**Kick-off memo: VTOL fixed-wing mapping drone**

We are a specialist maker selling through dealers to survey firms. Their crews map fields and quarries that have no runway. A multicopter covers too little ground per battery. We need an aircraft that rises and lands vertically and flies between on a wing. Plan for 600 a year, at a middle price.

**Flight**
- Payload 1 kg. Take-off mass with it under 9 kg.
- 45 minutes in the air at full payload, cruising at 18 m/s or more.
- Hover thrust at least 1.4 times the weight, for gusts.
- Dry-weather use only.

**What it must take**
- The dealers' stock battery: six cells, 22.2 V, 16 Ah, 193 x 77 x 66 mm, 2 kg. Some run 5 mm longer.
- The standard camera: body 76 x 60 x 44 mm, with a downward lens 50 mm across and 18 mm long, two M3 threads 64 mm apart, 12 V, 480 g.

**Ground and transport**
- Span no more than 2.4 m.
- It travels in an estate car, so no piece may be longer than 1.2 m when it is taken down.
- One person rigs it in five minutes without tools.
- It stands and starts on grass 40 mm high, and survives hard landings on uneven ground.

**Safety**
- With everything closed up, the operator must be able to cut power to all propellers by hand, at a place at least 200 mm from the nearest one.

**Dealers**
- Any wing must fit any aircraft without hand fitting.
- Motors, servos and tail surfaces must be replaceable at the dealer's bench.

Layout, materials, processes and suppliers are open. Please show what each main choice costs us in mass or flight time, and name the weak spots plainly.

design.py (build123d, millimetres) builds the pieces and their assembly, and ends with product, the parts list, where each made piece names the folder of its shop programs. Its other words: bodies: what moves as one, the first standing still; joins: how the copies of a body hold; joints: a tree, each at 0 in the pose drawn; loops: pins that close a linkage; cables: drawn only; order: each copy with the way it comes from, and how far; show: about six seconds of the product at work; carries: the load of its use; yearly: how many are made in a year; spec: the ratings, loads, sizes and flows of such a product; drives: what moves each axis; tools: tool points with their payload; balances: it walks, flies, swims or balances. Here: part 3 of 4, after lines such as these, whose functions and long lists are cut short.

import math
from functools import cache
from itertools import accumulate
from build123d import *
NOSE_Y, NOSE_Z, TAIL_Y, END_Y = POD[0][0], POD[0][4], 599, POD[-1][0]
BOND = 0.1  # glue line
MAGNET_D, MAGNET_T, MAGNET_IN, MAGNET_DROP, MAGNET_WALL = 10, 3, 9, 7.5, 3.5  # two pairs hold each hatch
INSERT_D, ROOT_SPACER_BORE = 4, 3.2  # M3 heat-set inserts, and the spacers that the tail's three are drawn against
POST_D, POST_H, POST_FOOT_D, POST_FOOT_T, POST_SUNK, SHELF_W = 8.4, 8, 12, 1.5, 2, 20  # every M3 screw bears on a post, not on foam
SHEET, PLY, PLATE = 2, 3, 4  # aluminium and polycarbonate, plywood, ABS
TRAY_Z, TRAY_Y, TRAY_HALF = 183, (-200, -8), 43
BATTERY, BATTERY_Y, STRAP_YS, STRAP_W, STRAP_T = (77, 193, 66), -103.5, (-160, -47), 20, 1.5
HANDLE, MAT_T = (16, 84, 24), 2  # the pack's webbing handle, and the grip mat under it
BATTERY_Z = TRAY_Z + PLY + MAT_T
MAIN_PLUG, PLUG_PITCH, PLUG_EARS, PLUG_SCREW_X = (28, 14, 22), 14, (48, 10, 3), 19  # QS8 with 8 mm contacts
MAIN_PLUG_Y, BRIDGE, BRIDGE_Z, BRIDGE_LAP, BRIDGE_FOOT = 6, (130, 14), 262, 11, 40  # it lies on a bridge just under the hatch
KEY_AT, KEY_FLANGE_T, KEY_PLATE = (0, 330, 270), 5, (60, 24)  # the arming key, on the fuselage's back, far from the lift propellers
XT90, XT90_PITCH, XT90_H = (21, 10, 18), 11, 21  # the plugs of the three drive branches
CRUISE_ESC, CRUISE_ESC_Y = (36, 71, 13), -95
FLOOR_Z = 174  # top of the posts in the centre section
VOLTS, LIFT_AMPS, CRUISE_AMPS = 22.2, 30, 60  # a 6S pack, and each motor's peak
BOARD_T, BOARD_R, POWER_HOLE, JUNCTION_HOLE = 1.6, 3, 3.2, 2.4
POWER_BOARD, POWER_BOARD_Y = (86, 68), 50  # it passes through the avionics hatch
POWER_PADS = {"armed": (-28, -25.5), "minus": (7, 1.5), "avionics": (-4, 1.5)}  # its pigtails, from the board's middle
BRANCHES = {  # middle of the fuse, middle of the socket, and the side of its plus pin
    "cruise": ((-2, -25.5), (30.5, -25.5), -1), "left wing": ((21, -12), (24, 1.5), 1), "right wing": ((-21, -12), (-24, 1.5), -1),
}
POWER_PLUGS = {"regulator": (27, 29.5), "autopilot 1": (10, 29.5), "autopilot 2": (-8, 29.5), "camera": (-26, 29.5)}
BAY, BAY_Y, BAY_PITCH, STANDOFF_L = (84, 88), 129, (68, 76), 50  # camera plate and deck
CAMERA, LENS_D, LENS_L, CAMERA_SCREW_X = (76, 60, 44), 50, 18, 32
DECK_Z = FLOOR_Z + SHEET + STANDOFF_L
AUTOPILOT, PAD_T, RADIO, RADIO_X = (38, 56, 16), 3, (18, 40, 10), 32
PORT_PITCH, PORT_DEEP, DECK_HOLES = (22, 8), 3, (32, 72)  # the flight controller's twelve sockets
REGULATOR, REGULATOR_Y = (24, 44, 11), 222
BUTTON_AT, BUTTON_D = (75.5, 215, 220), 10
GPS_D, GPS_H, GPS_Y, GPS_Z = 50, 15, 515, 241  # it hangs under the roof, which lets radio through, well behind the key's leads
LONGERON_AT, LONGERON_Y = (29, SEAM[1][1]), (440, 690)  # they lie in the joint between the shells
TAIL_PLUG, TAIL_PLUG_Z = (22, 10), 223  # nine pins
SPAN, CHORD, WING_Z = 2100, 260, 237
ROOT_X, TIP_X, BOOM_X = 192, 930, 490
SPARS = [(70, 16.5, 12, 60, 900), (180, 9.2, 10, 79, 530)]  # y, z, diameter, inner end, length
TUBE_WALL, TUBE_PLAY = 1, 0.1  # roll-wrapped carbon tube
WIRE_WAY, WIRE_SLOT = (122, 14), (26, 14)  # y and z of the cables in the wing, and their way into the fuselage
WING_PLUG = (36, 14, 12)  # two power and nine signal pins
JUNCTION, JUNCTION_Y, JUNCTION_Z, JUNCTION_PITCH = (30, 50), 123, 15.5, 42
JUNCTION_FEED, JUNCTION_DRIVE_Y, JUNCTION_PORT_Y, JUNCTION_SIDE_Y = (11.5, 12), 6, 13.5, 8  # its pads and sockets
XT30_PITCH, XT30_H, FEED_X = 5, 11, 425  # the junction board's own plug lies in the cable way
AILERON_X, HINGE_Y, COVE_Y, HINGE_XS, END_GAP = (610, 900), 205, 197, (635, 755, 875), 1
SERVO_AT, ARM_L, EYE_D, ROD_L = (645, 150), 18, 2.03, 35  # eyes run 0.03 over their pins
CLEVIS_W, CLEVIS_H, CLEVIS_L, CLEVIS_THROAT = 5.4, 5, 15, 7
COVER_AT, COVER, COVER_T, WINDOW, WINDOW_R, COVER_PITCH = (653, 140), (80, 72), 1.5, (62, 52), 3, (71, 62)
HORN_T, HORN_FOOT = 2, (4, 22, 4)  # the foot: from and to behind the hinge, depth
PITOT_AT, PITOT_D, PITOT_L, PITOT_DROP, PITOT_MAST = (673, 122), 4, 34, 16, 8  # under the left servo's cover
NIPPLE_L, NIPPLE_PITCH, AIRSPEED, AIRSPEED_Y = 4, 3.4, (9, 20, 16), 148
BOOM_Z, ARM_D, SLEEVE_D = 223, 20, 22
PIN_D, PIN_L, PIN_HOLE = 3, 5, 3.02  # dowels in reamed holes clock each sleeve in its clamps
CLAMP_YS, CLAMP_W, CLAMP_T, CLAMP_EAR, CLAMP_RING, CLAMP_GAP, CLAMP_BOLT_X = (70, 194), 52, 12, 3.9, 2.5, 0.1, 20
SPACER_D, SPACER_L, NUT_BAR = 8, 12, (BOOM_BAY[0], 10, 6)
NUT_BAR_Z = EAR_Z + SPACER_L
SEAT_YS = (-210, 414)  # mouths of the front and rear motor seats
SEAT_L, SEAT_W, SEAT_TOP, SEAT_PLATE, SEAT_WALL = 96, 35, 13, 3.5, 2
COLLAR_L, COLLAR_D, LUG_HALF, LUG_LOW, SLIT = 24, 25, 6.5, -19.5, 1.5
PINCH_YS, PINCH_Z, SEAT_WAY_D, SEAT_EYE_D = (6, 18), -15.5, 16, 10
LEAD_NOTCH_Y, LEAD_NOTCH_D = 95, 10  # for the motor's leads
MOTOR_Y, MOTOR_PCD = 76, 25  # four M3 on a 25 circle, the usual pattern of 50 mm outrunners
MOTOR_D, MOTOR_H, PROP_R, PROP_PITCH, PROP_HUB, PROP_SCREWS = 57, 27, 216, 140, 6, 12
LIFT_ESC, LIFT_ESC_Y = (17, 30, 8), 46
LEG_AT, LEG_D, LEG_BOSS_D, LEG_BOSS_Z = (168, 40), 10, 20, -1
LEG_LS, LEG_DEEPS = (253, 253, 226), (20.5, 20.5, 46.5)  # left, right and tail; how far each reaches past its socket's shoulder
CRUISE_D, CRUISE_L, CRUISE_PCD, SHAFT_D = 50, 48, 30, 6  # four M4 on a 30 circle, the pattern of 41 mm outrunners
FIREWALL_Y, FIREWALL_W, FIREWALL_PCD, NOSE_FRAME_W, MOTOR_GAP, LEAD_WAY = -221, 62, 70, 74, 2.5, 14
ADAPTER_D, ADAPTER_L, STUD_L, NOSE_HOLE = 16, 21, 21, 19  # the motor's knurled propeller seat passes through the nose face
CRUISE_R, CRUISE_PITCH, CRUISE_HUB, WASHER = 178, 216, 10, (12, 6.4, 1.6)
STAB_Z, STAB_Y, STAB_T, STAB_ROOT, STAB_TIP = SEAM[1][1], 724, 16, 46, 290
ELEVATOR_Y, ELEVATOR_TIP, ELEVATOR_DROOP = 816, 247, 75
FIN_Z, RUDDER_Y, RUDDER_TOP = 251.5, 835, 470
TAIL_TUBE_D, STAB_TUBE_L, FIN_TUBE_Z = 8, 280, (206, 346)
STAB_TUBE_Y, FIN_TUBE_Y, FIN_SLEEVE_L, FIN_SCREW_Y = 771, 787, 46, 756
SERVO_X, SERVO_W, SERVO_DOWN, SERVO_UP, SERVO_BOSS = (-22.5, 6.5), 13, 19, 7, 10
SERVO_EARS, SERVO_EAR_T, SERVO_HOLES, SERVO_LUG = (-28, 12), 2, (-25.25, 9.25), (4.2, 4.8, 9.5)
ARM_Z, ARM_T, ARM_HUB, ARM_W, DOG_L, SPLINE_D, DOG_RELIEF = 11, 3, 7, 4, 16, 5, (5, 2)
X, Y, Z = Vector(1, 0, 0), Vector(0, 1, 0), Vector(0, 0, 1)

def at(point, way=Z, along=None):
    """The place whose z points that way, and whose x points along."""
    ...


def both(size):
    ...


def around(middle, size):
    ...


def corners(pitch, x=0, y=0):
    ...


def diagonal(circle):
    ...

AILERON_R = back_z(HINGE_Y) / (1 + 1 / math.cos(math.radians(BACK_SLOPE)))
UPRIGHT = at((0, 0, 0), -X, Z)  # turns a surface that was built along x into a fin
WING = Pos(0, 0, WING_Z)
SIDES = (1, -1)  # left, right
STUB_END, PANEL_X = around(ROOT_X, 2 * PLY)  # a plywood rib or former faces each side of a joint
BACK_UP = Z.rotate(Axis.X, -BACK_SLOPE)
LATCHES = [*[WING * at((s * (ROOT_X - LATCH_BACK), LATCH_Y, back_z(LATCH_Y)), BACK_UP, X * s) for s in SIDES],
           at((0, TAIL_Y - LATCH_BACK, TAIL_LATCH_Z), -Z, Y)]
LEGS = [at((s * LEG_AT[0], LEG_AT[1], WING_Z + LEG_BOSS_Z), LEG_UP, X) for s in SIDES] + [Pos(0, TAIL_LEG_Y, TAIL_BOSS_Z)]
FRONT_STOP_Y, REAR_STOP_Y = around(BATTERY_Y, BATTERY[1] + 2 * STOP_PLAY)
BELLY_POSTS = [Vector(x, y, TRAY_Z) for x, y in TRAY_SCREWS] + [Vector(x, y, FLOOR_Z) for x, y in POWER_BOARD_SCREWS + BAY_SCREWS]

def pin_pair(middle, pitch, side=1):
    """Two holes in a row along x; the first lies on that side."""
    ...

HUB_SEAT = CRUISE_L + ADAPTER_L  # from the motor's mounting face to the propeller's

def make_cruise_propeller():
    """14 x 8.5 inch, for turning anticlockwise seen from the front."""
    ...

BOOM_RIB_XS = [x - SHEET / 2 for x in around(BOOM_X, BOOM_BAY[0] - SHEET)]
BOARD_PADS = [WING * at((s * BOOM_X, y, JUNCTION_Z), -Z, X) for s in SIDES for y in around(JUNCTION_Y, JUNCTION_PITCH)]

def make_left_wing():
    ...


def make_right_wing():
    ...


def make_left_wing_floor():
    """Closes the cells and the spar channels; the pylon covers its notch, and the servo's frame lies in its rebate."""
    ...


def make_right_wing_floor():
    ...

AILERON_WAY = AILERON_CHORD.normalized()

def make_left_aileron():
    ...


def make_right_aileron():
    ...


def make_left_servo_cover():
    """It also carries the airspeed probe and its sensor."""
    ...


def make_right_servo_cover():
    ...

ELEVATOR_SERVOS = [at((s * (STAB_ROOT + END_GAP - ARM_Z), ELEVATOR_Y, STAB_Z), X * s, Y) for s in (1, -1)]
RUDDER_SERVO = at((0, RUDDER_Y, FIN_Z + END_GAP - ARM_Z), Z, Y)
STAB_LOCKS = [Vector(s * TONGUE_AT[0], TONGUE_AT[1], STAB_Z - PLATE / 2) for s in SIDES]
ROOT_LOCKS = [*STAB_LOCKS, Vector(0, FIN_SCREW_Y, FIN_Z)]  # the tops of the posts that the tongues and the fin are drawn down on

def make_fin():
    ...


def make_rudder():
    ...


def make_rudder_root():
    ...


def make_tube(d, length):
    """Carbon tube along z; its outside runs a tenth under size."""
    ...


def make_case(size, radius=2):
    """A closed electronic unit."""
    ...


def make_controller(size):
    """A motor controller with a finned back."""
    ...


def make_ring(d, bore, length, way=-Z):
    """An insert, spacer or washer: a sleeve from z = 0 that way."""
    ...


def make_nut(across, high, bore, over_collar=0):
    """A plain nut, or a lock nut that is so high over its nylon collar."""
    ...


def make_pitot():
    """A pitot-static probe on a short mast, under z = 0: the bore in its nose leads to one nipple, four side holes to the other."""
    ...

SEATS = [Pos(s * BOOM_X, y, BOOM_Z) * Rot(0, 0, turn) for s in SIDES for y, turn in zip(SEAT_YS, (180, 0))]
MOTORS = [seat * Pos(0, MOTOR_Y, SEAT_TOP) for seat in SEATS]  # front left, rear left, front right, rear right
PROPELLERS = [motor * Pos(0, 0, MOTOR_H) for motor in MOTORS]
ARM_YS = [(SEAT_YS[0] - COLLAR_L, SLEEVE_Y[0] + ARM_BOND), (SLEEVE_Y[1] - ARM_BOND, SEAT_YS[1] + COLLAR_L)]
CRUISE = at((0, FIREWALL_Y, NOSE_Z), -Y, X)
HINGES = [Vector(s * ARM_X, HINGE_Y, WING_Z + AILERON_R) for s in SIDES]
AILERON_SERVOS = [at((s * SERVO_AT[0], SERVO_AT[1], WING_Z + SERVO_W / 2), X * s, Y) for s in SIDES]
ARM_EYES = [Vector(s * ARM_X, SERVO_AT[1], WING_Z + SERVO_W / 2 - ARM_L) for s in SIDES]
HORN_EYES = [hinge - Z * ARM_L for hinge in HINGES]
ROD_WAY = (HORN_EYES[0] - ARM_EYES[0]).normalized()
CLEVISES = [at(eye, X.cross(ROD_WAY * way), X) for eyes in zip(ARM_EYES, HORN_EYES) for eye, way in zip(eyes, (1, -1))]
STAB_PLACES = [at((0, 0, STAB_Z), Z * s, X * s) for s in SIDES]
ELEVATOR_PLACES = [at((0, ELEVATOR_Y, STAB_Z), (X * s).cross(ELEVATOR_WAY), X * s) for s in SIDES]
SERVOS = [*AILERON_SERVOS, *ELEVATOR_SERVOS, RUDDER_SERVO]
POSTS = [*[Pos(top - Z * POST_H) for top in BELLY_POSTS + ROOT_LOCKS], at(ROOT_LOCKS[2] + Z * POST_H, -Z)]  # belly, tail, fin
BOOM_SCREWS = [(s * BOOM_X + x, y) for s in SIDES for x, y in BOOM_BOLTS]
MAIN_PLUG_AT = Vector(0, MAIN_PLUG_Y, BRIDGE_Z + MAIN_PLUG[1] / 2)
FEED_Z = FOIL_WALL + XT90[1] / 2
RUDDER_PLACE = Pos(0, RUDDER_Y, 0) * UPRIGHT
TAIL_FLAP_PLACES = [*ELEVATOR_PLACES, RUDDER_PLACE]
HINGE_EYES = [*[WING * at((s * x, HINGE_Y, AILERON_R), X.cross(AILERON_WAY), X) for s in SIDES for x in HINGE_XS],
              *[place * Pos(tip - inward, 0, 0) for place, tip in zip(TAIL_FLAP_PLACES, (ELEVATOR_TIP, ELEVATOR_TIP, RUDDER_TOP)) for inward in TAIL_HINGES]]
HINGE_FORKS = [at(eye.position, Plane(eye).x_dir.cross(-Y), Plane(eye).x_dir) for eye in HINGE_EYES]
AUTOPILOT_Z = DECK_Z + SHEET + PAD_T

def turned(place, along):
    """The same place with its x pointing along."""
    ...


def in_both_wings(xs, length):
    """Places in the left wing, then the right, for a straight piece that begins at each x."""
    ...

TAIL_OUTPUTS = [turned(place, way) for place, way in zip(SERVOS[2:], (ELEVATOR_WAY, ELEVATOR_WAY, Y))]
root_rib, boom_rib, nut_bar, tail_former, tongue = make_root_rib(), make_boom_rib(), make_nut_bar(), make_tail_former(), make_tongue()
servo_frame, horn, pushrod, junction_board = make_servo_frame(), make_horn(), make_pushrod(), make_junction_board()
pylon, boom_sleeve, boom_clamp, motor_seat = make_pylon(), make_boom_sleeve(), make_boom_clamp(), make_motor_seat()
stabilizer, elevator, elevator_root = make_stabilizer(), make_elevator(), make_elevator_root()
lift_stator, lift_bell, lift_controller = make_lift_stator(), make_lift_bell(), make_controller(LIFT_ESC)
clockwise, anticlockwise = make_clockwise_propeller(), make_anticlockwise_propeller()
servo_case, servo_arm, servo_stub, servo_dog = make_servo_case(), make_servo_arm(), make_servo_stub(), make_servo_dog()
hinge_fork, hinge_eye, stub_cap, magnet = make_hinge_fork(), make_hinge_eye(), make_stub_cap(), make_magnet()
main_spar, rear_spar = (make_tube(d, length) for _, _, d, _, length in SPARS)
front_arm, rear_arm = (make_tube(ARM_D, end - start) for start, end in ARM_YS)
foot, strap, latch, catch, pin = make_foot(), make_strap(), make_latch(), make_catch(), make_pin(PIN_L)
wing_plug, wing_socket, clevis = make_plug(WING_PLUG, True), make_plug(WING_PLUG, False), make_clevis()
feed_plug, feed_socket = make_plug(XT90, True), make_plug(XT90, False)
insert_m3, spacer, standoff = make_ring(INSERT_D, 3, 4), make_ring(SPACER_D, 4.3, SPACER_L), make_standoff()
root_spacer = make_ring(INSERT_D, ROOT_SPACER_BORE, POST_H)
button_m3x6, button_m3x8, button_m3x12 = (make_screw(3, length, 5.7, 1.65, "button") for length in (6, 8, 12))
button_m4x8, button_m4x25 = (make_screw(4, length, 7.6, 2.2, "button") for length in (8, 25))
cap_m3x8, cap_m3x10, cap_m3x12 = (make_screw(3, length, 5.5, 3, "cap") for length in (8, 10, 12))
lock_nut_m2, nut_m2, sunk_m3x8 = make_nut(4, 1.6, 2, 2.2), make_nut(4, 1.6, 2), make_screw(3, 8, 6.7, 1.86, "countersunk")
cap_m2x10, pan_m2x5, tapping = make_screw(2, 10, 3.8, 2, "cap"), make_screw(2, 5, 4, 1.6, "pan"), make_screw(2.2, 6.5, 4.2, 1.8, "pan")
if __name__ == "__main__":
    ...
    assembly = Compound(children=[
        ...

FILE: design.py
        *[CRUISE * at((x, y, -SHEET), -Z) * button_m4x8 for x, y in diagonal(CRUISE_PCD)],  # Cruise motor screw
        at((0, CRUISE_ESC_Y, TRAY_Z), -Z, X) * make_controller(CRUISE_ESC),  # Cruise controller-1
        CRUISE * Pos(0, 0, HUB_SEAT) * make_cruise_propeller(),  # Cruise propeller-1
        CRUISE * Pos(0, 0, HUB_SEAT + CRUISE_HUB) * make_ring(*WASHER, Z),  # Propeller washer-1
        CRUISE * Pos(0, 0, HUB_SEAT + CRUISE_HUB + WASHER[2]) * make_nut(10, 5.2, SHAFT_D, 7),  # Propeller nut-1
        # wing panels
        WING * make_left_wing(),  # Left wing-1
        WING * make_right_wing(),  # Right wing-1
        WING * make_left_wing_floor(),  # Left wing floor-1
        WING * make_right_wing_floor(),  # Right wing floor-1
        *[place * root_rib for place in in_both_wings([STUB_END, ROOT_X], PLY)],  # Root rib
        *[WING * at((s * SPARS[0][3], *SPARS[0][:2]), X * s) * main_spar for s in SIDES],  # Main spar
        *[WING * at((s * SPARS[1][3], *SPARS[1][:2]), X * s) * rear_spar for s in SIDES],  # Rear spar
        *[place * boom_rib for place in in_both_wings(BOOM_RIB_XS, SHEET)],  # Boom rib
        *[WING * Pos(s * BOOM_X, y, NUT_BAR_Z) * nut_bar for s in SIDES for y in CLAMP_YS],  # Nut bar
        *[WING * at((s * ROOT_X, *WIRE_WAY), X * s, Y * s) * wing_socket for s in SIDES],  # Wing socket
        *[WING * at((s * ROOT_X, *WIRE_WAY), X * -s, Y * -s) * wing_plug for s in SIDES],  # Wing plug
        *[WING * at((s * FEED_X, WIRE_WAY[0], FEED_Z), X * s, Y * s) * feed_socket for s in SIDES],  # Feed socket
        *[WING * at((s * FEED_X, WIRE_WAY[0], FEED_Z), X * -s, Y * -s) * feed_plug for s in SIDES],  # Feed plug
        *[WING * at((s * BOOM_X, JUNCTION_Y, JUNCTION_Z), -Z, X * -s) * junction_board for s in SIDES],  # Junction board
        *[place * Pos(0, 0, BOARD_T) * tapping for place in BOARD_PADS],  # Junction screw
        # ailerons, and the servos and hinges of all five flaps
        WING * Pos(0, HINGE_Y, AILERON_R) * make_left_aileron(),  # Left aileron-1
        WING * Pos(0, HINGE_Y, AILERON_R) * make_right_aileron(),  # Right aileron-1
        *[place * hinge_fork for place in HINGE_FORKS],  # Hinge fork
        *[place * hinge_eye for place in HINGE_EYES],  # Hinge eye
        *[at(hinge - X * (HORN_T / 2), X, Y) * horn for hinge in HINGES],  # Horn
        *[at((arm + horn_eye + ROD_WAY * ROD_L) / 2, ROD_WAY) * pushrod for arm, horn_eye in zip(ARM_EYES, HORN_EYES)],  # Pushrod
        *[place * clevis for place in CLEVISES],  # Clevis
        *[place * at(Y * CLEVIS_L, Y) * nut_m2 for place in CLEVISES],  # Jam nut
        *[place * at(X * (CLEVIS_W / 2), X) * cap_m2x10 for place in CLEVISES],  # Clevis bolt
        *[place * at(X * (-CLEVIS_W / 2), -X) * lock_nut_m2 for place in CLEVISES],  # Clevis nut
        *[WING * Pos(s * COVER_AT[0], COVER_AT[1], 0) * servo_frame for s in SIDES],  # Servo frame
        WING * make_left_servo_cover(),  # Left servo cover-1
        WING * make_right_servo_cover(),  # Right servo cover-1
        *[WING * at((s * x, y, -COVER_T), -Z) * tapping for s in SIDES for x, y in corners(COVER_PITCH, *COVER_AT)],  # Cover screw
        WING * Pos(*PITOT_AT, 0) * make_pitot(),  # Pitot tube-1
        WING * Pos(PITOT_AT[0], AIRSPEED_Y, 0) * make_case(AIRSPEED, 1),  # Airspeed sensor-1
        *[place * servo_case for place in SERVOS],  # Servo case
        *[turned(place, -Z) * servo_arm for place in AILERON_SERVOS],  # Servo arm
        *[place * servo_stub for place in TAIL_OUTPUTS],  # Servo stub
        *[place * Pos(x, 0, SERVO_EAR_T) * tapping for place in AILERON_SERVOS for x in SERVO_HOLES],  # Servo screw
        # booms and lift drives
        *[WING * Pos(s * BOOM_X, 0, 0) * pylon for s in SIDES],  # Pylon
        *[Pos(s * BOOM_X, 0, BOOM_Z) * boom_sleeve for s in SIDES],  # Boom sleeve
        *[at((s * BOOM_X, y, BOOM_Z), way, X) * boom_clamp for s in SIDES for way in (-Z, Z) for y in CLAMP_YS],  # Boom clamp
        *[WING * Pos(x, y, NUT_BAR_Z) * spacer for x, y in BOOM_SCREWS],  # Boom spacer
        *[Pos(s * BOOM_X, y, BOOM_Z + ARM_D / 2 + BOND) * pin for s in SIDES for y in CLAMP_YS],  # Boom dowel
        *[at((x, y, BOOM_Z - CLAMP_GAP - CLAMP_EAR), -Z) * button_m4x25 for x, y in BOOM_SCREWS],  # Boom bolt
        *[at((s * BOOM_X, ARM_YS[0][0], BOOM_Z), Y) * front_arm for s in SIDES],  # Front arm
        *[at((s * BOOM_X, ARM_YS[1][0], BOOM_Z), Y) * rear_arm for s in SIDES],  # Rear arm
        *[seat * motor_seat for seat in SEATS],  # Motor seat
        *[seat * at((LUG_HALF, y, PINCH_Z), X) * cap_m3x12 for seat in SEATS for y in PINCH_YS],  # Pinch screw
        *[seat * at((0, LIFT_ESC_Y, SEAT_TOP - SEAT_PLATE), -Z, X) * lift_controller for seat in SEATS],  # Lift controller
        *[motor * lift_stator for motor in MOTORS],  # Lift stator
        *[motor * lift_bell for motor in MOTORS],  # Lift bell
        *[motor * at((x, y, -SEAT_PLATE), -Z) * cap_m3x8 for motor in MOTORS for x, y in diagonal(MOTOR_PCD)],  # Lift motor screw
        *[PROPELLERS[k] * clockwise for k in (0, 3)],  # Clockwise propeller
        *[PROPELLERS[k] * anticlockwise for k in (1, 2)],  # Anticlockwise propeller
        *[hub * Pos(0, y, PROP_HUB) * cap_m3x10 for hub in PROPELLERS for y in around(0, PROP_SCREWS)],  # Propeller screw
        # tail surfaces
        at((-STAB_TUBE_L / 2, STAB_TUBE_Y, STAB_Z), X) * make_tube(TAIL_TUBE_D, STAB_TUBE_L),  # Stabilizer tube-1
        *[place * stabilizer for place in STAB_PLACES],  # Stabilizer
        *[at(lock, Z, X * s) * tongue for s, lock in zip(SIDES, STAB_LOCKS)],  # Tongue
        *[place * elevator for place in ELEVATOR_PLACES],  # Elevator
        *[place * elevator_root for place in ELEVATOR_PLACES],  # Elevator root
        Pos(0, FIN_TUBE_Y, FIN_Z - FIN_SLEEVE_L) * make_tube(TAIL_TUBE_D + 2 * TUBE_WALL, FIN_SLEEVE_L),  # Fin sleeve-1
        Pos(0, FIN_TUBE_Y, FIN_TUBE_Z[0]) * make_tube(TAIL_TUBE_D, FIN_TUBE_Z[1] - FIN_TUBE_Z[0]),  # Fin tube-1
        UPRIGHT * make_fin(),  # Fin-1
        RUDDER_PLACE * make_rudder(),  # Rudder-1
        RUDDER_PLACE * make_rudder_root(),  # Rudder root-1
        *[at(lock, -Z) * insert_m3 for lock in ROOT_LOCKS],  # Root insert
        *[Pos(lock) * root_spacer for lock in ROOT_LOCKS],  # Root spacer
        *[at(lock - Z * POST_H, -Z) * button_m3x12 for lock in ROOT_LOCKS],  # Root screw
        *[place * servo_dog for place in TAIL_OUTPUTS],  # Servo dog
        *[place * Pos(0, 0, ARM_Z + ARM_T) * pan_m2x5 for place in TAIL_OUTPUTS],  # Dog screw
    ])


# ================================================================ the product
def copies(name, *numbers):
    return [f"{name}-{n}" for n in numbers]


def share(name, k, count):
    """The k-th batch of so many copies."""
    return copies(name, *range(k * count + 1, (k + 1) * count + 1))


def made(name, material, finish):
    return {name: {"folder": name.lower().replace(" ", "_"), "material": material, "finish": finish}}


def bought(name, material, finish, grams, *threads):
    return {"bought": name, "material": material, "finish": finish, "grams": grams, **({"threads": list(threads)} if threads else {})}


def thread(d, start, end, male=False):
    return {"male": male, "d": d, "pitch": {2: 0.4, 3: 0.5, 4: 0.7, 6: 1}[d], "from": start, "to": end}


def carbon(d, length):
    grams = round(math.pi * (d - TUBE_WALL) * TUBE_WALL * length * 0.00155, 1)
    return bought(f"roll-wrapped carbon fibre tube {d} x {d - 2 * TUBE_WALL} x {length:g}", "carbon fibre", "#202124 plastic", grams)


def standard(name, *pieces):
    return {piece: {"bought": name, **({"finish": "blackened steel"} if name.startswith("ISO") else {})} for piece in pieces}


SATIN, ANODISED, BLACK = "#1b1c20 plastic", "black anodised", "black plastic"
AIRFRAME = ["Fuselage", "Belly", "Tail cone", "Tail belly", "Battery hatch", "Avionics hatch", "Left wing", "Right wing", "Left wing floor",
            "Right wing floor", "Left aileron", "Right aileron", "Pylon", "Stabilizer", "Elevator", "Fin", "Rudder"]
LIFT_MOTOR = f"brushless outrunner motor 5008, 380 KV, 6S, {LIFT_AMPS} A, two ball bearings"
CRUISE_MOTOR = f"brushless outrunner motor 4120, 430 KV, 6S, {CRUISE_AMPS} A, two ball bearings, M6 propeller adapter"
SERVO = "mini servo 29 x 13, metal gears 300 to 1, ball bearing, potentiometer, 6 V, 0.45 N m"
QS8 = "QS8 with two 8 mm contacts, 110 A, 200 A peak"
PIECES = {}
for names, material, finish in [
    (AIRFRAME, "foam", SATIN), (("Left servo cover", "Right servo cover", "Servo frame"), "ASA", SATIN),
    (("Post", "Screw pad", "Nose frame", "Plug bridge", "Key plate", "Tongue", "Elevator root", "Rudder root"), "ABS", SATIN),
    (("Leg mount",), "PA6-GF30", SATIN), (("Camera plate", "Avionics deck"), "PC", "dark grey plastic"),
    (("Root rib", "Tail former"), "plywood", "#1b1c20 paint"), (("Battery tray",), "plywood", "plywood"),
    (("Motor seat", "Boom sleeve", "Boom rib", "Leg socket", "Firewall", "Horn"), "aluminium 6061-T6", ANODISED),
    (("Boom clamp", "Nut bar"), "aluminium 7075-T6", ANODISED), (("Power board", "Junction board"), "FR4", "green"),
]:
    for name in names:
        PIECES |= made(name, material, finish)
PIECES["Motor seat"]["threads"] = [thread(3, [-SLIT / 2, y, PINCH_Z], [-LUG_HALF, y, PINCH_Z]) for y in PINCH_YS]
PIECES["Nut bar"]["threads"] = [thread(4, [x, 0, 0], [x, 0, NUT_BAR[2]]) for x in both(CLAMP_BOLT_X)]
PIECES |= {
    "Main spar": carbon(SPARS[0][2], SPARS[0][4]), "Rear spar": carbon(SPARS[1][2], SPARS[1][4]),
    "Main spar sleeve": carbon(SPARS[0][2] + 2, 2 * STUB_END), "Rear spar sleeve": carbon(SPARS[1][2] + 2, 2 * STUB_END),
    "Front arm": carbon(ARM_D, ARM_YS[0][1] - ARM_YS[0][0]), "Rear arm": carbon(ARM_D, ARM_YS[1][1] - ARM_YS[1][0]),
    "Leg": carbon(LEG_D, LEG_LS[0]), "Tail leg": carbon(LEG_D, LEG_LS[2]),
    "Longeron": carbon(TAIL_TUBE_D, LONGERON_Y[1] - LONGERON_Y[0]), "Stabilizer tube": carbon(TAIL_TUBE_D, STAB_TUBE_L),
    "Fin tube": carbon(TAIL_TUBE_D, FIN_TUBE_Z[1] - FIN_TUBE_Z[0]), "Fin sleeve": carbon(TAIL_TUBE_D + 2, FIN_SLEEVE_L),
    "Lift stator": bought(LIFT_MOTOR, "copper on silicon steel", "copper", 82, *[thread(3, [x, y, 0], [x, y, 4]) for x, y in diagonal(MOTOR_PCD)]),
    "Lift bell": bought(LIFT_MOTOR, "aluminium and steel", ANODISED, 58,
                        *[thread(3, [0, y, MOTOR_H], [0, y, MOTOR_H - 6]) for y in around(0, PROP_SCREWS)]),
    "Lift controller": bought("brushless speed controller 40 A, 6S, sealed", "aluminium", ANODISED, 14),
    "Clockwise propeller": bought("carbon propeller 17 x 5.5 inch, clockwise", "carbon fibre", "#26272b plastic", 28),
    "Anticlockwise propeller": bought("carbon propeller 17 x 5.5 inch, anticlockwise", "carbon fibre", "#26272b plastic", 28),
    "Cruise stator": bought(CRUISE_MOTOR, "copper on silicon steel", "copper", 175, *[thread(4, [x, y, 0], [x, y, 6]) for x, y in diagonal(CRUISE_PCD)]),
    "Cruise rotor": bought(CRUISE_MOTOR, "aluminium and steel", ANODISED, 115,
                           thread(6, [0, 0, HUB_SEAT + CRUISE_HUB - 1], [0, 0, HUB_SEAT + STUD_L], True)),
    "Cruise controller": bought("brushless speed controller 80 A, 6S", "aluminium", ANODISED, 72),
    "Cruise propeller": bought("electric propeller 14 x 8.5 inch, bore 6", "pa6, glass-filled", "#26272b plastic", 34),
    "Servo case": bought(SERVO, "pa6, glass-filled", BLACK, 21),
    "Servo arm": bought(SERVO, "aluminium", ANODISED, 1.5),
    "Servo stub": bought(SERVO, "steel", "steel", 1, thread(2, [0, 0, ARM_Z + ARM_T - 1], [0, 0, ARM_Z + ARM_T - 7])),
    "Servo dog": bought("servo arm 16 mm, 25 teeth", "aluminium", ANODISED, 0.6),
    "Battery": bought("lithium polymer pack 6S, 22.2 V, 16 Ah, 15 C, with handle, balance lead and thermistor",
                      "lithium polymer", "#2a4d8f plastic", 1990),
    "Battery strap": bought("non-slip hook-and-loop strap 20 x 400 with buckle", "fabric", "black fabric", 7),
    "Grip mat": bought(f"self-adhesive non-slip foam {MAT_T} mm", "foam", "black foam", 6),
    "Main socket": bought(f"anti-spark socket {QS8}", "pa6", BLACK, 16),
    "Main plug": bought(f"screw-down plug {QS8}", "pa6", BLACK, 17),
    "Arming socket": bought(f"anti-spark panel socket {QS8}", "pa6", BLACK, 18,
                            *[thread(3, [x, 0, 0], [x, 0, -KEY_FLANGE_T]) for x in both(PLUG_SCREW_X)]),
    "Arming key": bought(f"bridged arming plug {QS8}", "pa6", "red plastic", 18),
    "Feed socket": bought("XT90 socket, 90 A peak", "pa6", "yellow plastic", 7), "Feed plug": bought("XT90 plug, 90 A peak", "pa6", "yellow plastic", 7),
    "Wing socket": bought("wing socket, 2 power pins 60 A and 9 signal pins", "pbt", BLACK, 8),
    "Wing plug": bought("wing plug, 2 power pins 60 A and 9 signal pins", "pbt", BLACK, 8),
    "Tail socket": bought("socket, 9 gold pins 3 A", "pbt", BLACK, 3), "Tail plug": bought("plug, 9 gold pins 3 A", "pbt", BLACK, 3),
    "Servo regulator": bought("switching regulator 6 V 10 A", "aluminium", ANODISED, 24),

    "Flight controller": bought("flight controller with gyros, accelerometers and barometer, 14 outputs, 5 V 3 W", "abs", "dark grey plastic", 42),
    "Damping pad": bought("self-adhesive damping foam 3 mm", "foam", "grey foam", 1),
    "Radio receiver": bought("radio control receiver 2.4 GHz, 5 V", "abs", BLACK, 9),
    "Telemetry radio": bought("telemetry radio 868 MHz, 5 V", "abs", BLACK, 18),
    "Satellite receiver": bought("GNSS receiver with compass, 5 V", "abs", BLACK, 32),
    "Airspeed sensor": bought("differential pressure sensor, 5 V", "abs", BLACK, 4),
    "Pitot tube": bought("L-shaped pitot-static tube 4 mm with flange and two nipples", "aluminium", ANODISED, 4),
    "Arming button": bought("lit arming push button 10 mm", "abs", "red plastic", 3),
    "Camera": bought("mapping camera 24 MP with 35 mm lens, 12 V", "aluminium", "dark grey paint", 480,
                     *[thread(3, [x, 0, 0], [x, 0, 6]) for x in both(CAMERA_SCREW_X)]),
    "Latch": bought("toggle latch 40 x 15, wire bail, 200 N", "stainless steel", "stainless steel", 5.4),
    "Latch catch": bought("catch plate for toggle latch 40", "stainless steel", "stainless steel", 1.1),
    "Foot": bought("rubber end cap for 10 mm tube", "rubber", "black rubber", 2.5),
    "Stub cap": bought("ribbed blanking plug for a 10 mm hole", "ldpe", BLACK, 0.4),
    "Boom spacer": bought(f"spacer {SPACER_D} x 4.3 x {SPACER_L}", "aluminium", ANODISED, 1.2),
    "Root spacer": bought(f"knurled press-in spacer {INSERT_D} x {ROOT_SPACER_BORE} x {POST_H}", "brass", "brass", 0.3),
    "Clevis bolt": bought("linkage screw M2 x 10 with a plain 2 h8 shank", "steel", "blackened steel", 0.4,
                          thread(2, [0, 0, -CLEVIS_W + 0.8], [0, 0, -10], True)),
    **{name: bought("pinned hinge point 3 x 44, barbed", "pa6", BLACK, 0.2) for name in ("Hinge fork", "Hinge eye")},
    "Clevis": bought("fork head M2, 15 long", "aluminium", ANODISED, 0.6, thread(2, [0, CLEVIS_L, 0], [0, CLEVIS_THROAT, 0])),
    "Standoff": bought(f"male-female hexagon standoff M3 x {STANDOFF_L} + 6, aluminium", "aluminium", "aluminium", 3.4,
                       thread(3, [0, 0, 0], [0, 0, -6], True), thread(3, [0, 0, STANDOFF_L], [0, 0, STANDOFF_L - 8])),
    **standard("INSERT M3x4", "Post insert", "Firewall insert", "Plug insert", "Root insert"),
    **standard("ISO7380 M3x6", "Board screw", "Camera screw", "Deck screw", "Firewall screw"),
    **standard("ISO7380 M3x8", "Plug screw", "Socket screw"), **standard("ISO7380 M3x12", "Root screw"), **standard("ISO10642 M3x8", "Tray screw"),
    **standard("ISO7380 M4x8", "Cruise motor screw"), **standard("ISO7380 M4x25", "Boom bolt"),
    **standard("ISO4762 M3x8", "Lift motor screw"), **standard("ISO4762 M3x10", "Propeller screw"), **standard("ISO4762 M3x12", "Pinch screw"),
    **standard("ISO7089 M6", "Propeller washer"), **standard("ISO7040 M6", "Propeller nut"),
    **standard(f"ISO2338 {PIN_D}x{PIN_L}", "Boom dowel"), **standard(f"MAGNET {MAGNET_D}x{MAGNET_T}", "Ledge magnet", "Hatch magnet"),
    **standard(f"ROD M2x{ROD_L}", "Pushrod"), **standard("ISO4032 M2", "Jam nut"),
    **standard("ISO7045 M2x5", "Dog screw"), **standard("ISO10511 M2", "Clevis nut"),
    **standard("TAPPING 2.2x6.5", "Junction screw", "Latch screw", "Catch screw", "Cover screw", "Servo screw"),
}

HANDS = ("Left", "Right")
ROTORS = ("front left", "rear left", "front right", "rear right")
PROPELLER_COPIES = ("Clockwise propeller-1", "Anticlockwise propeller-1", "Anticlockwise propeller-2", "Clockwise propeller-2")
SERVO_RATING = {"rated": 0.15, "peak": 0.45, "speed": 500}
TAIL_FIXED, TAIL_FLAPS = ("Stabilizer-1", "Stabilizer-2", "Fin-1"), ("Elevator-1", "Elevator-2", "Rudder-1")
FLAP_ROOTS, ROOT_NUTS = ("Elevator root-1", "Elevator root-2", "Rudder root-1"), ("Tongue-1", "Tongue-2", f"Post-{len(POSTS)}")
FLOOR_POSTS, FLOOR_INSERTS = (share(name, 0, len(BELLY_POSTS)) for name in ("Post", "Post insert"))
TAIL_POSTS = share("Post", 0, len(POSTS) - 1)[len(BELLY_POSTS):]
bodies, joints, loops, drives = {"airframe": []}, [], [], []


def hinge(name, on, parts, point, axis, **words):
    bodies[name] = parts
    joints.append({"name": name, "type": "hinge", "on": on, "moves": name, "at": point, "axis": axis, **words})


def tail_flap(k):
    return [f"Servo stub-{k + 1}", f"Servo dog-{k + 1}", f"Dog screw-{k + 1}", TAIL_FLAPS[k], FLAP_ROOTS[k], *share("Hinge eye", 3 + k, 2)]


for k, (name, propeller) in enumerate(zip(ROTORS, PROPELLER_COPIES)):
    hinge(f"{name} rotor", "airframe", [f"Lift bell-{k + 1}", propeller, *share("Propeller screw", k, 2)], MOTORS[k].position, Z)
    drives.append({"joint": f"{name} rotor", "by": [f"Lift stator-{k + 1}", f"Lift bell-{k + 1}"], "rated": 0.5, "peak": 0.75, "speed": 6500 * 6})
hinge("cruise propeller", "airframe", ["Cruise rotor-1", "Cruise propeller-1", "Propeller washer-1", "Propeller nut-1"], CRUISE.position, -Y)
# At full throttle and no airspeed the propeller takes 0.95 N m and 45 A on 22.2 V, and 1.2 N m and 56 A on a full pack
drives.append({"joint": "cruise propeller", "by": ["Cruise stator-1", "Cruise rotor-1"], "rated": 0.9, "peak": 1.3, "speed": 8500 * 6})
for k, (s, hand) in enumerate(zip(SIDES, HANDS)):
    n, side = k + 1, hand.lower()
    hinge(f"{side} aileron servo", "airframe", [f"Servo arm-{n}"], AILERON_SERVOS[k].position, X, range=[-28, 22])
    hinge(f"{side} pushrod", f"{side} aileron servo",
          [f"Pushrod-{n}", *[copy for name in ("Clevis", "Jam nut", "Clevis bolt", "Clevis nut") for copy in share(name, k, 2)]], ARM_EYES[k], X)
    hinge(f"{side} aileron", "airframe", [f"{hand} aileron-1", f"Horn-{n}", *share("Hinge eye", k, 3)], HINGES[k], X)
    loops.append({"between": [f"{side} pushrod", f"{side} aileron"], "at": HORN_EYES[k], "axis": X})
    drives.append({"joint": f"{side} aileron servo", "by": [f"Servo case-{n}", f"Servo arm-{n}"], **SERVO_RATING})
    # An elevator is parked hanging; its servo is centred with it level, and in flight works 25 degrees each way from there
    hinge(f"{side} elevator", "airframe", tail_flap(k), ELEVATOR_SERVOS[k].position, X, range=[0, ELEVATOR_DROOP + 25])
    drives.append({"joint": f"{side} elevator", "by": [f"Servo case-{n + 2}", f"Servo stub-{n}"], **SERVO_RATING})
hinge("rudder", "airframe", tail_flap(2), RUDDER_SERVO.position, Z, range=[-25, 25])
drives.append({"joint": "rudder", "by": ["Servo case-5", "Servo stub-3"], **SERVO_RATING})


def joined(how, first, *others):
    return [[other, first, how] for other in others]


# Mouldings, tubes and hard points are bonded with epoxy. Regulator, receivers, radios, sensor, pads and controllers sit on foam tape,
# and the tail's servos in silicone, which can be cut; both are listed as glue
# Inserts and root spacers are knurled and set hot, and the power connectors hold by their sprung contacts; all are listed as pressed
# Every machine screw has a locking patch or a lock nut, which is not listed
# Each half of a wing's plug is bonded in against a master half on the spar gauge, so that any wing fits any fuselage. The tail's plug
# is bonded in while mated. The latches are drawn shut, as one piece
# Spars and sleeves float in their glue while one master gauge holds them: its two ground pins set the sleeves, and its two bushes,
# bored in the same set-up, set each wing's spars. Both pitches then agree within 0.04, and the wings interchange
# A boom's two motor seats are levelled on one flat plate while their pinch screws are tightened
joins = [
    *joined("glue", "Fuselage-1", "Belly-1", "Main spar sleeve-1", "Rear spar sleeve-1", *copies("Longeron", 1, 2), "Tail former-1", "Nose frame-1",
            "Plug bridge-1", "Key plate-1", "Arming button-1", "Satellite receiver-1", *share("Ledge magnet", 0, 4)),
    *joined("glue", "Belly-1", *FLOOR_POSTS, *copies("Longeron", 1, 2), "Tail former-1", "Screw pad-3", "Servo regulator-1"),
    *joined("glue", "Tail cone-1", "Tail belly-1", "Tail former-2", "Stabilizer tube-1", "Fin sleeve-1", TAIL_POSTS[2], *copies("Servo case", 3, 4, 5)),
    *joined("glue", "Tail belly-1", "Tail former-2", "Stabilizer tube-1", "Leg socket-3", "Screw pad-6", *TAIL_POSTS[:2], *copies("Servo case", 3, 4)),
    ["Tail socket-1", "Tail former-1", "glue"], ["Tail plug-1", "Tail former-2", "glue"], ["Fin tube-1", "Fin-1", "glue"],
    *joined("glue", "Avionics deck-1", "Damping pad-1", "Radio receiver-1", "Telemetry radio-1"), ["Flight controller-1", "Damping pad-1", "glue"],
    *joined("glue", "Left servo cover-1", "Pitot tube-1", "Airspeed sensor-1"), *joined("glue", "Battery tray-1", "Cruise controller-1", "Grip mat-1"),
    ["Main socket-1", "Main plug-1", "press"], ["Arming key-1", "Arming socket-1", "press"],
    *joined("tie", "Battery-1", *copies("Battery strap", 1, 2)), *joined("tie", "Battery tray-1", *copies("Battery strap", 1, 2)),
    *joined("press", "Nose frame-1", *share("Firewall insert", 0, 4)), *joined("press", "Plug bridge-1", *share("Plug insert", 0, 2)),
    *[[*pair, "press"] for pair in zip(FLOOR_INSERTS, FLOOR_POSTS)],
    *joined("glue", "Battery hatch-1", *share("Hatch magnet", 0, 2)), *joined("glue", "Avionics hatch-1", *share("Hatch magnet", 1, 2)),
    *[[*pair, "magnet"] for pair in zip(share("Hatch magnet", 0, 4), share("Ledge magnet", 0, 4))],
]
for n, (tube, fixed, flap, root, nut) in enumerate(zip(("Leg-1", "Leg-2", "Tail leg-1"), TAIL_FIXED, TAIL_FLAPS, FLAP_ROOTS, ROOT_NUTS), 1):
    joins += [
        [tube, f"Leg socket-{n}", "glue"], [f"Foot-{n}", tube, "press"], [f"Root insert-{n}", nut, "press"],
        [f"Root spacer-{n}", TAIL_POSTS[n - 1], "press"],
        *joined("glue", fixed, nut, *share("Hinge fork", 2 + n, 2)), *joined("glue", flap, root, *share("Hinge eye", 2 + n, 2)),
    ]
for k, hand in enumerate(HANDS):
    n, (stub_rib, panel_rib), boom_ribs = k + 1, share("Root rib", k, 2), share("Boom rib", k, 2)
    spars = f"Main spar-{n}", f"Rear spar-{n}"
    joins += [
        *joined("glue", "Fuselage-1", stub_rib, f"Leg mount-{n}", f"Screw pad-{n}"), [f"Stub cap-{n}", "Fuselage-1", "press"],
        *joined("glue", f"Leg mount-{n}", "Main spar sleeve-1", f"Leg socket-{n}"),
        *joined("glue", f"{hand} wing-1", f"{hand} wing floor-1", *spars, panel_rib, *boom_ribs, f"Screw pad-{3 + n}", *share("Screw pad", 3 + k, 2),
                *share("Hinge fork", k, 3)),
        *[join for spar in spars for join in joined("glue", spar, panel_rib, *boom_ribs)],
        *[join for bar in share("Nut bar", k, 2) for join in joined("glue", bar, *boom_ribs)],
        [f"Wing socket-{n}", stub_rib, "glue"], [f"Wing plug-{n}", panel_rib, "glue"], [f"Servo frame-{n}", f"{hand} wing floor-1", "glue"],
        [f"Feed plug-{n}", f"Feed socket-{n}", "press"], [f"Feed socket-{n}", f"{hand} wing floor-1", "rests"],
        *joined("glue", f"{hand} aileron-1", f"Horn-{n}", *share("Hinge eye", k, 3)), *joined("glue", f"Pylon-{n}", *share("Boom spacer", k, 4)),
        *joined("glue", f"Boom sleeve-{n}", f"Front arm-{n}", f"Rear arm-{n}", *share("Boom dowel", k, 2)),
        [f"Motor seat-{2 * k + 1}", f"Front arm-{n}", "clamp"], [f"Motor seat-{2 * k + 2}", f"Rear arm-{n}", "clamp"],
        *[[f"Lift controller-{m}", f"Motor seat-{m}", "glue"] for m in (2 * k + 1, 2 * k + 2)],
    ]


# ---------------------------------------------------------------- order of assembly
def put(parts, way=None, travel=40, **words):
    step = {"put": [parts] if isinstance(parts, str) else parts, **words}
    if isinstance(way, list):
        return step | {"path": way}
    return step if way is None else step | {"from": way, "travel": travel}


def group(name, steps, way, travel=40):
    """Built aside, then put in as one."""
    return [{"group": name, "steps": steps}, put(f"@{name}", way, travel)]


def leg_steps(n, tube):
    down = -Plane(LEGS[n - 1]).z_dir
    return [put(f"Leg socket-{n}", down), put(tube, down, 60), put(f"Foot-{n}", down)]


def hinge_steps(k, count, way):
    """A flap's hinges, each with both its halves."""
    return [put(list(halves), way) for halves in zip(share("Hinge fork", k, count), share("Hinge eye", k, count))]


def catch_steps(k):
    up = Plane(LATCHES[k]).z_dir
    return [put(f"Screw pad-{4 + k}", up), put(f"Latch catch-{k + 1}", up), put(share("Catch screw", k, 2), up)]


def latch_steps(k):
    """A latch stays on the fuselage and is opened for its wing or the tail; being drawn shut, it is screwed on after them here."""
    place = Plane(LATCHES[k])
    return [put(f"Latch-{k + 1}", [place.x_dir * 1.8, place.z_dir * 30]), put(share("Latch screw", k, 2), place.z_dir)]


def seat_steps(k):
    n, across = k + 1, Plane(SEATS[k]).x_dir
    return group(f"{ROTORS[k]} drive", [
        put(f"Motor seat-{n}"), put([f"Lift stator-{n}", f"Lift bell-{n}"], Z), put(share("Lift motor screw", k, 4), -Z),
        put(f"Lift controller-{n}", -Z),
    ], Plane(SEATS[k]).y_dir) + [
        put(share("Pinch screw", k, 2), across), put(PROPELLER_COPIES[k], Z), put(share("Propeller screw", k, 2), Z),
    ]


def wing_steps(k):
    n, hand, out, (inner_rib, outer_rib) = k + 1, HANDS[k], X * SIDES[k], share("Boom rib", k, 2)
    sensors = [put("Pitot tube-1", -Z), put("Airspeed sensor-1", Z)] if hand == "Left" else []
    return group(f"{hand} panel", [
        put(f"{hand} wing-1"), put(share("Screw pad", 3 + k, 2), -Z),
        *group(f"{hand} frame", [put(inner_rib), put(share("Nut bar", k, 2), out), put(outer_rib, out), put(f"Main spar-{n}", out, 470),
                                 put(f"Rear spar-{n}", -out, 160)], -Z),
        put(f"{hand} wing floor-1", -Z), put(f"Servo frame-{n}", -Z), put(f"Root rib-{2 * n}", -out, 150), put(f"Wing plug-{n}", -out),
        *group(f"{hand} aileron", [put(f"{hand} aileron-1"), put(f"Horn-{n}", -Z), *hinge_steps(k, 3, -AILERON_WAY)], Y, 80),
        *group(f"{hand} servo", [put(f"{hand} servo cover-1"), put([f"Servo case-{n}", f"Servo arm-{n}"], Z), put(share("Servo screw", k, 2), out, 60),
                                 *sensors], -Z),
        put(share("Cover screw", k, 4), -Z),
        *group(f"{hand} pushrod", [put(f"Pushrod-{n}"), *[put(copy, ROD_WAY * way) for name in ("Jam nut", "Clevis")
                                                          for copy, way in zip(share(name, k, 2), both(1))]], -Z),
        put(share("Clevis bolt", k, 2), X, 11), put(share("Clevis nut", k, 2), -X, 8),
        put(f"Feed socket-{n}", [out * (BOOM_X - FEED_X + 9), Z * -30]), put(f"Feed plug-{n}", [out * (BOOM_X - FEED_X - 6), Z * -30]),
        put(f"Junction board-{n}", -Z), put(share("Junction screw", k, 2), -Z), *catch_steps(k),
        *group(f"{hand} pylon", [put(f"Pylon-{n}"), put(share("Boom spacer", k, 4), Z)], -Z),
        *group(f"{hand} boom", [put(f"Boom sleeve-{n}"), put(f"Front arm-{n}", -Y, 80), put(f"Rear arm-{n}", Y, 80),
                                put(share("Boom clamp", 2 * k, 2), Z), put(share("Boom dowel", k, 2), Z),
                                *seat_steps(2 * k), *seat_steps(2 * k + 1)], -Z, 80),
        put(share("Boom clamp", 2 * k + 1, 2), -Z), put(share("Boom bolt", k, 4), -Z),
    ], out, 150) + latch_steps(k)


def post_steps(k, travel=40):
    return group(f"{TAIL_POSTS[k]} with its spacer", [put(TAIL_POSTS[k]), put(f"Root spacer-{k + 1}", Z)], -Z, travel)


def surface_steps(k, *first):
    """A stabilizer or the fin is hinged to its flap on the bench; both go on, and come off, as one."""
    n, flap = k + 1, Plane(TAIL_FLAP_PLACES[k])
    return group(f"{TAIL_FIXED[k]} with its flap", [
        put(TAIL_FIXED[k]), *group(f"{ROOT_NUTS[k]} with its insert", [put(ROOT_NUTS[k]), put(f"Root insert-{n}", -Z)], -flap.x_dir), *first,
        *group(f"{TAIL_FLAPS[k]} with its hinges", [put(TAIL_FLAPS[k]), put(FLAP_ROOTS[k], -flap.x_dir), *hinge_steps(3 + k, 2, -flap.y_dir)], Y, 100),
    ], flap.x_dir, 120) + [put(f"Root screw-{n}", -Z, 80)]


# The power board, the main plug and the arming socket are soldered to their leads on the bench, and go in by the avionics hatch,
# all three between the spar sleeves
order = [
    put("Fuselage-1"), put(share("Leg mount", 0, 2), -Z), put(["Main spar sleeve-1", "Rear spar sleeve-1"], X, 390),
    *group("nose frame", [put("Nose frame-1"), put(share("Firewall insert", 0, 4), Y)], -Z, 90),
    *group("bridge", [put("Plug bridge-1"), put(share("Plug insert", 0, 2), Z)], -Z, 90), put(["Key plate-1", "Satellite receiver-1"], -Z, 90),
    put(share("Longeron", 0, 2), -Z),
    *group("belly", [put("Belly-1"), *[put(share("Post", k, 4), Z, 60) for k in range(3)], put(FLOOR_INSERTS, Z, 60), put("Screw pad-3", -Z),
                     put("Servo regulator-1", Z, 60)], -Z, 60),
    put("Tail former-1", Y, 110), put("Tail socket-1", Y), put(share("Ledge magnet", 0, 4), Z), put(share("Screw pad", 0, 2), BACK_UP),
    put(share("Stub cap", 0, 2), Z),
    *[step for n, s in enumerate(SIDES, 1) for step in (put(f"Root rib-{2 * n - 1}", X * s), put(f"Wing socket-{n}", X * s), *leg_steps(n, f"Leg-{n}"))],
    put("Arming button-1", X), put("Arming socket-1", [Z * -36, Y * -205, Z * 130]), put(share("Socket screw", 0, 2), Z),
    put("Power board-1", [Z * 10, Y * 74, Z * 140]), put(share("Board screw", 0, 4), Z, 150),
    put("Main plug-1", [Z * 3, Y * 27, Z * -45, Y * 75, Z * 110]), put(share("Plug screw", 0, 2), Z, 60),
    *group("camera", [put("Camera plate-1"), put("Camera-1", Z), put(share("Camera screw", 0, 2), -Z)], Z, 160),
    put(share("Standoff", 0, 4), Z, 150),
    *group("deck", [put("Avionics deck-1"), put("Damping pad-1", Z), put("Flight controller-1", Z),
                    put(["Radio receiver-1", "Telemetry radio-1"], Z)], Z, 100),
    put(share("Deck screw", 0, 4), Z, 100),
    *group("cruise motor", [put("Firewall-1"), put(["Cruise stator-1", "Cruise rotor-1"], -Y), put(share("Cruise motor screw", 0, 4), Y)],
           [Y * 135, Z * 130]),
    put(share("Firewall screw", 0, 4), [Y * 60, Z * 120]),
    put("Cruise propeller-1", -Y), put("Propeller washer-1", -Y), put("Propeller nut-1", -Y),
    *group("tray", [put("Battery tray-1"), put("Cruise controller-1", -Z)], [Z * 45, Y * 6.5, Z * 100]),
    put(share("Tray screw", 0, 4), Z, 140), put("Grip mat-1", [Z * 45, Y * 6.5, Z * 100]),
    *group("tail", [
        put("Tail cone-1"), *post_steps(2, 60), put("Stabilizer tube-1", -Z), put("Tail belly-1", -Z), *post_steps(0), *post_steps(1),
        put("Fin sleeve-1", Z, 60), put("Tail former-2", -Y), put("Tail plug-1", -Y), *catch_steps(2), *leg_steps(3, "Tail leg-1"),
        *[step for n, way in enumerate((X, -X, Z), 1)
          for step in (put([f"Servo case-{n + 2}", f"Servo stub-{n}"], way), put(f"Servo dog-{n}", way), put(f"Dog screw-{n}", way))],
        *surface_steps(0), *surface_steps(1), *surface_steps(2, put("Fin tube-1", -Z, 110)),
    ], Y, 120),
    *latch_steps(2), *wing_steps(0), *wing_steps(1),
    put("Battery-1", [Z * 9, Y * 6.2, Z * 120]), put(share("Battery strap", 0, 2), in_place="tied"), put("Main socket-1", [Y * -20, Z * 60]),
    *[step for k, name in enumerate(("Battery hatch", "Avionics hatch"))
      for step in group(name, [put(f"{name}-1"), put(share("Hatch magnet", k, 2), -Z)], Z)],
    put("Arming key-1", Z),
]


# ---------------------------------------------------------------- wiring
def lead(d, colour, *turns):
    """A cable that runs straight from point to point, and bends at a little over three diameters."""
    points = [Vector(point) for point in turns]
    ways = [(b - a).normalized() for a, b in zip(points, points[1:])]
    through = [(points[0], ways[0])]
    for point, before, after in zip(points[1:], ways, ways[1:]):
        reach = 3.2 * d * math.tan(math.radians(before.get_angle(after)) / 2)
        through += [(point - before * reach, before), (point + after * reach, after)]
    return {"d": d, "finish": f"{colour} rubber", "through": [["airframe", point, way] for point, way in [*through, (points[-1], ways[-1])]]}


def servo_lead(*turns):
    """Minus, plus and signal, one above the other."""
    return [lead(1.2, colour, *[Vector(point) + Z * (1.25 * k) for point in turns]) for k, colour in enumerate(("brown", "red", "orange"), -1)]


def riser(x, y, start, top):
    """The two ends of an upright run."""
    return [(x, y, start), (x, y, top)]


def from_port(s, row, top):
    """Up out of one of the flight controller's sockets."""
    return riser(s * PORT_PITCH[0] / 2, BAY_Y + (row - 2.5) * PORT_PITCH[1], AUTOPILOT_Z + AUTOPILOT[2] - PORT_DEEP, top)


def from_plug(name, high, top):
    """Up out of a plug on the power board."""
    x, y = POWER_PLUGS[name]
    return riser(x, POWER_BOARD_Y + y, BOARD_TOP + high, top)


BOARD_TOP, POLES = FLOOR_Z + BOARD_T, ("red", "black")
WAY_Y, WAY_Z, SOCKET_X = WIRE_WAY[0], WING_Z + WIRE_WAY[1], ROOT_X - WING_PLUG[2]
UNDER_BOARD = WING_Z + JUNCTION_Z - BOARD_T - 2
LOOP_Z = AUTOPILOT_Z + AUTOPILOT[2] + 10  # the short leads arch over the flight controller at this height


def on_board(place, start, top):
    """An upright run over a place on the power board."""
    return riser(place[0], POWER_BOARD_Y + place[1], BOARD_TOP + start, top)


def branch_pins(name):
    """Plus and minus of a drive branch's socket."""
    _, socket, side = BRANCHES[name]
    return pin_pair(socket, XT90_PITCH, side)


def supply_leads():
    """Battery, arming key, power board, cruise drive and the feeds of both wings."""
    battery_top, plug_z, wire_z = BATTERY_Z + BATTERY[2], MAIN_PLUG_AT.Z, BOARD_TOP + 2
    (plus, minus), (socket_end, plug_end) = around(0, PLUG_PITCH), around(MAIN_PLUG_Y, 2 * MAIN_PLUG[2])
    key_x, (key_in, key_out), key_z = KEY_AT[0], around(KEY_AT[1], PLUG_PITCH), KEY_AT[2] - MAIN_PLUG[2]
    esc_front, esc_rear = around(CRUISE_ESC_Y, CRUISE_ESC[1])
    leads = [
        *[lead(6.5, colour, *riser(3 * x, FRONT_STOP_Y + 15, battery_top, plug_z + 6), (3 * x, -60, plug_z + 6), (x, -30, plug_z), (x, socket_end, plug_z))
          for colour, x in zip(POLES, (plus, minus))],
        # The key's two leads lie together and pass under both spar sleeves; their fields nearly cancel at the compass
        lead(6.5, "red", (plus, plug_end, plug_z), (plus, 58, plug_z), (-60, 30, 207), (-60, 180, 207), (key_x, 250, 207),
             (key_x, key_in, 207), (key_x, key_in, key_z)),
        lead(6.5, "red", (key_x, key_out, key_z), (key_x, key_out, 200), (key_x, 250, 200), (-60, 180, 200), (-60, 60, 200),
             *on_board(POWER_PADS["armed"], 0, 200)[::-1]),
        lead(6.5, "black", (minus, plug_end, plug_z), *on_board(POWER_PADS["minus"], 0, plug_z)[::-1]),
        lead(3.5, "red", (POWER_PADS["avionics"][0], plug_end, plug_z - 4.5), *on_board(POWER_PADS["avionics"], 0, plug_z - 4.5)[::-1]),
    ]
    for colour, place, x, top in zip(POLES, branch_pins("cruise"), (-2, -9), (211, 217)):
        leads.append(lead(4, colour, *on_board(place, XT90_H, top), *riser(x, 10, top, wire_z), (x, esc_rear, wire_z)))
    for x in (-3.6, 0, 3.6):
        leads.append(lead(3.5, "black", (x, esc_front, wire_z), *riser(x, FIREWALL_Y - 3, wire_z, NOSE_Z - 16.5)))
    for s, hand in zip(SIDES, HANDS):
        for colour, way, place in zip(POLES, (-1, 1), branch_pins(f"{hand.lower()} wing")):
            leads.append(lead(4, colour, *on_board(place, XT90_H, 212), (s * (53 - 3 * way), 84, 213), *riser(s * 62, WAY_Y + way * 6, 228, WAY_Z),
                              (s * SOCKET_X, WAY_Y + way * 6, WAY_Z)))
    return leads


def avionics_leads():
    """All that is plugged into the flight controller, and the low-voltage feeds."""
    hole_x, hole_y, high = DECK_HOLES[0] / 2, BAY_Y + DECK_HOLES[1] / 2, LOOP_Z + 12
    regulator_y, regulator_z, camera_z = REGULATOR_Y - REGULATOR[1] / 2, FLOOR_Z + 5, FLOOR_Z + 22
    leads = []
    for s, feed in zip(SIDES, ("autopilot 1", "autopilot 2")):
        radio, wing = from_port(s, 1, LOOP_Z), from_port(s, 2, LOOP_Z + 8)
        leads += [
            lead(3, "grey", *from_plug(feed, 5, 232), *riser(s * 11, BAY_Y - 41, 241, LOOP_Z), *from_port(s, 0, LOOP_Z)[::-1]),
            lead(2.5, "grey", *radio, *riser(s * RADIO_X, radio[0][1], LOOP_Z, DECK_Z + SHEET + RADIO[2])),
            lead(4, "grey", *wing, (s * 42, WAY_Y, LOOP_Z + 8), (s * 66, WAY_Y, WAY_Z), (s * SOCKET_X, WAY_Y, WAY_Z)),
        ]
    button = Vector(BUTTON_AT) - X * 12
    return leads + [
        lead(2, "grey", *from_port(1, 3, LOOP_Z), (48, 150, LOOP_Z), (50, 160, button.Z), (50, button.Y, button.Z), button),
        lead(2, "white", *from_port(-1, 3, LOOP_Z), (-48, 140, LOOP_Z), (-52, 140, 183), (-52, -35, 180), (-15, -47, 176),
             (-15, CRUISE_ESC_Y + CRUISE_ESC[1] / 2, 176)),
        lead(4, "grey", *from_port(1, 4, high), (11, 200, high), (11, 290, 232), (11, 380, 232), (0, 440, 232), (0, 560, TAIL_PLUG_Z),
             (0, TAIL_Y - 10, TAIL_PLUG_Z)),
        lead(3, "black", *from_port(-1, 4, high), (-11, 250, high), (-20, 290, GPS_Z + 5), (-20, 370, GPS_Z + 5), (0, 430, GPS_Z + 5),
             (0, GPS_Y - GPS_D / 2, GPS_Z + 5)),
        lead(2, "grey", *from_port(1, 5, LOOP_Z), *riser(hole_x, hole_y + 1, LOOP_Z, camera_z), (hole_x, BAY_Y + CAMERA[1] / 2, camera_z)),
        lead(2.5, "red", *from_port(-1, 5, LOOP_Z), *riser(-hole_x, hole_y + 1, LOOP_Z, 195), (-6, 185, regulator_z), (-6, regulator_y, regulator_z)),
        lead(3, "red", *from_plug("regulator", XT30_H, 200), (49, 80, 198), (47, 178, 184), (6, 186, regulator_z), (6, regulator_y, regulator_z)),
        lead(2.5, "red", *from_plug("camera", 5, camera_z), (POWER_PLUGS["camera"][0], BAY_Y - CAMERA[1] / 2, camera_z)),
    ]


def tail_leads():
    start = TAIL_Y + 10
    leads = servo_lead((0, start, TAIL_PLUG_Z), (0, 690, TAIL_PLUG_Z), (14, 718, 225), (14, 799, 225), (4, 807, 225), (4, RUDDER_Y + SERVO_X[0], 225))
    for s in SIDES:
        leads += servo_lead((s * 6, start, TAIL_PLUG_Z), (s * 6, 690, TAIL_PLUG_Z), (s * 18.5, 716, 221), (s * 18.5, 778, 221),
                            (s * 18.5, ELEVATOR_Y + SERVO_X[0], 218))
    return leads


def wing_leads(s):
    """From the wing's plug to its junction board, and on to two lift drives and the aileron's servo."""
    plug_x, edge = s * (ROOT_X + WING_PLUG[2]), JUNCTION[0] / 2
    servo_x, servo_y, side_y = s * (SERVO_AT[0] - 15), SERVO_AT[1] + SERVO_X[0], JUNCTION_Y - s * JUNCTION_SIDE_Y
    leads = [
        lead(4, "grey", (plug_x, WAY_Y, WAY_Z), *[(s * x, WAY_Y, WAY_Z + 4) for x in around(FEED_X, 2 * XT90[2] + 6)],
             (s * (BOOM_X - edge - 12), JUNCTION_Y, UNDER_BOARD), (s * (BOOM_X - edge), JUNCTION_Y, UNDER_BOARD)),
        *servo_lead((s * (BOOM_X + edge), side_y, UNDER_BOARD), (s * 560, side_y, UNDER_BOARD), (s * 600, servo_y - 11, WING_Z + 10),
                    (servo_x, servo_y - 11, WING_Z + 9), (servo_x, servo_y, WING_Z + 9)),
    ]
    for colour, way in zip(POLES, (s, -s)):
        pad_y, pin = JUNCTION_Y + way * JUNCTION_FEED[1], (WAY_Y + way * XT90_PITCH / 2, WING_Z + FEED_Z)
        inner, outer = around(FEED_X, 2 * XT90[2])
        leads += [lead(4, colour, (plug_x, WAY_Y + way * 6, WAY_Z), (s * 240, WAY_Y + way * 6, WAY_Z), (s * (inner - 20), *pin), (s * inner, *pin)),
                  lead(4, colour, (s * outer, *pin), (s * (outer + 5), *pin), (s * (BOOM_X - edge - 7), pad_y, UNDER_BOARD),
                       (s * (BOOM_X - JUNCTION_FEED[0]), pad_y, UNDER_BOARD))]
    for way, mouth in zip((-1, 1), SEAT_YS):
        z, inlet, outlet = BOOM_Z + 3.5, *(mouth + way * y for y in around(LIFT_ESC_Y, LIFT_ESC[1]))
        for colour, x in zip(POLES, around(BOOM_X, XT30_PITCH)):
            leads.append(lead(3.5, colour, *riser(s * x, JUNCTION_Y + way * JUNCTION_DRIVE_Y, UNDER_BOARD + 2 - XT30_H, z), (s * x, inlet, z)))
        leads.append(lead(1.5, "white", *riser(s * BOOM_X, JUNCTION_Y + way * JUNCTION_PORT_Y, UNDER_BOARD - 3, z + 2), (s * BOOM_X, inlet, z + 2)))
        for x in (s * BOOM_X + across for across in (-2.6, 0, 2.6)):  # up through the notch and the motor's base to its coils
            leads.append(lead(2.5, "black", (x, outlet, z + 1), *riser(x, mouth + way * (LEAD_NOTCH_Y - 1), z + 1, BOOM_Z + SEAT_TOP + 6)))
    return leads


def airspeed_leads():
    """The sensor's cable, which passes ahead of the servo, and the probe's two hoses."""
    (x, probe_y), y, z = PITOT_AT, JUNCTION_Y + JUNCTION_SIDE_Y, WING_Z + AIRSPEED[2] - 2
    return [lead(2, "grey", (BOOM_X + JUNCTION[0] / 2, y, UNDER_BOARD), (525, y, UNDER_BOARD), (550, 120, z + 4), (575, 106, z + 4), (x + 18, 106, z),
                 (x + 18, AIRSPEED_Y, z - 4), (x + AIRSPEED[0] / 2, AIRSPEED_Y, z - 4)),
            *[lead(3, "black", *riser(across, probe_y, WING_Z + NIPPLE_L, z), (across, AIRSPEED_Y - AIRSPEED[1] / 2, z))
              for across in around(x, NIPPLE_PITCH)]]


# Rail       Source                                     Current  Loads
# 22.2 V     battery, QS8 main plug, 2 x 8 AWG          185 A    all below at their peak together; hover takes 50 A, a transition 105 A
# Drives     arming key (QS8, 8 AWG), power board       180 A    three branches, each with its own 70 A fuse, an XT90 and 2 x 12 AWG:
#  each wing wing plug, XT90, junction board            60 A     two lift controllers at 30 A peak, each by an XT30 and 2 x 14 AWG
#  cruise    its socket on the power board              60 A     cruise controller
# Avionics   14 AWG from the main plug, ahead of key    5 A      the three rails below, which stay on if a drive's fuse opens
# 5 V, twice two converters, each behind a 2 A fuse     2 A      flight controller, and from it the receiver, telemetry, GNSS, airspeed and button
# 6 V        servo regulator behind a 5 A fuse          10 A     the flight controller's servo rail: five servos at 1.2 A stalled
# 12 V       converter behind a 2 A fuse                2 A      camera
# Lift motors: each has a controller in its seat, three phase wires, and a signal pair from outputs 1 to 4 by the wing's nine-core cable.
# Cruise motor: the controller under the tray, three phase wires, and a signal pair from output 5. The motors have no brake and no
# encoder: their controllers commutate by back EMF. Aileron servos: outputs 6 and 7 by the wing cables. Elevator and rudder servos: outputs
# 8 to 10 by the tail's nine-core cable. Camera trigger: output 11. Airspeed sensor: I2C by the left wing's cable. GNSS, receiver and
# telemetry: a serial port each. The arming button blocks all outputs. The arming key goes in last, with the hatches shut, and pulling
# it from behind the tail cuts all five drives. The flight controller reads the pack's voltage and lands before it is flat. It blocks
# the cruise motor until the lift rotors have raised the aircraft, and again before it touches down.
# The leads are drawn taut, without their service loops and the small plugs on their ends
cables = [*supply_leads(), *avionics_leads(), *tail_leads(), *wing_leads(1), *wing_leads(-1), *airspeed_leads()]
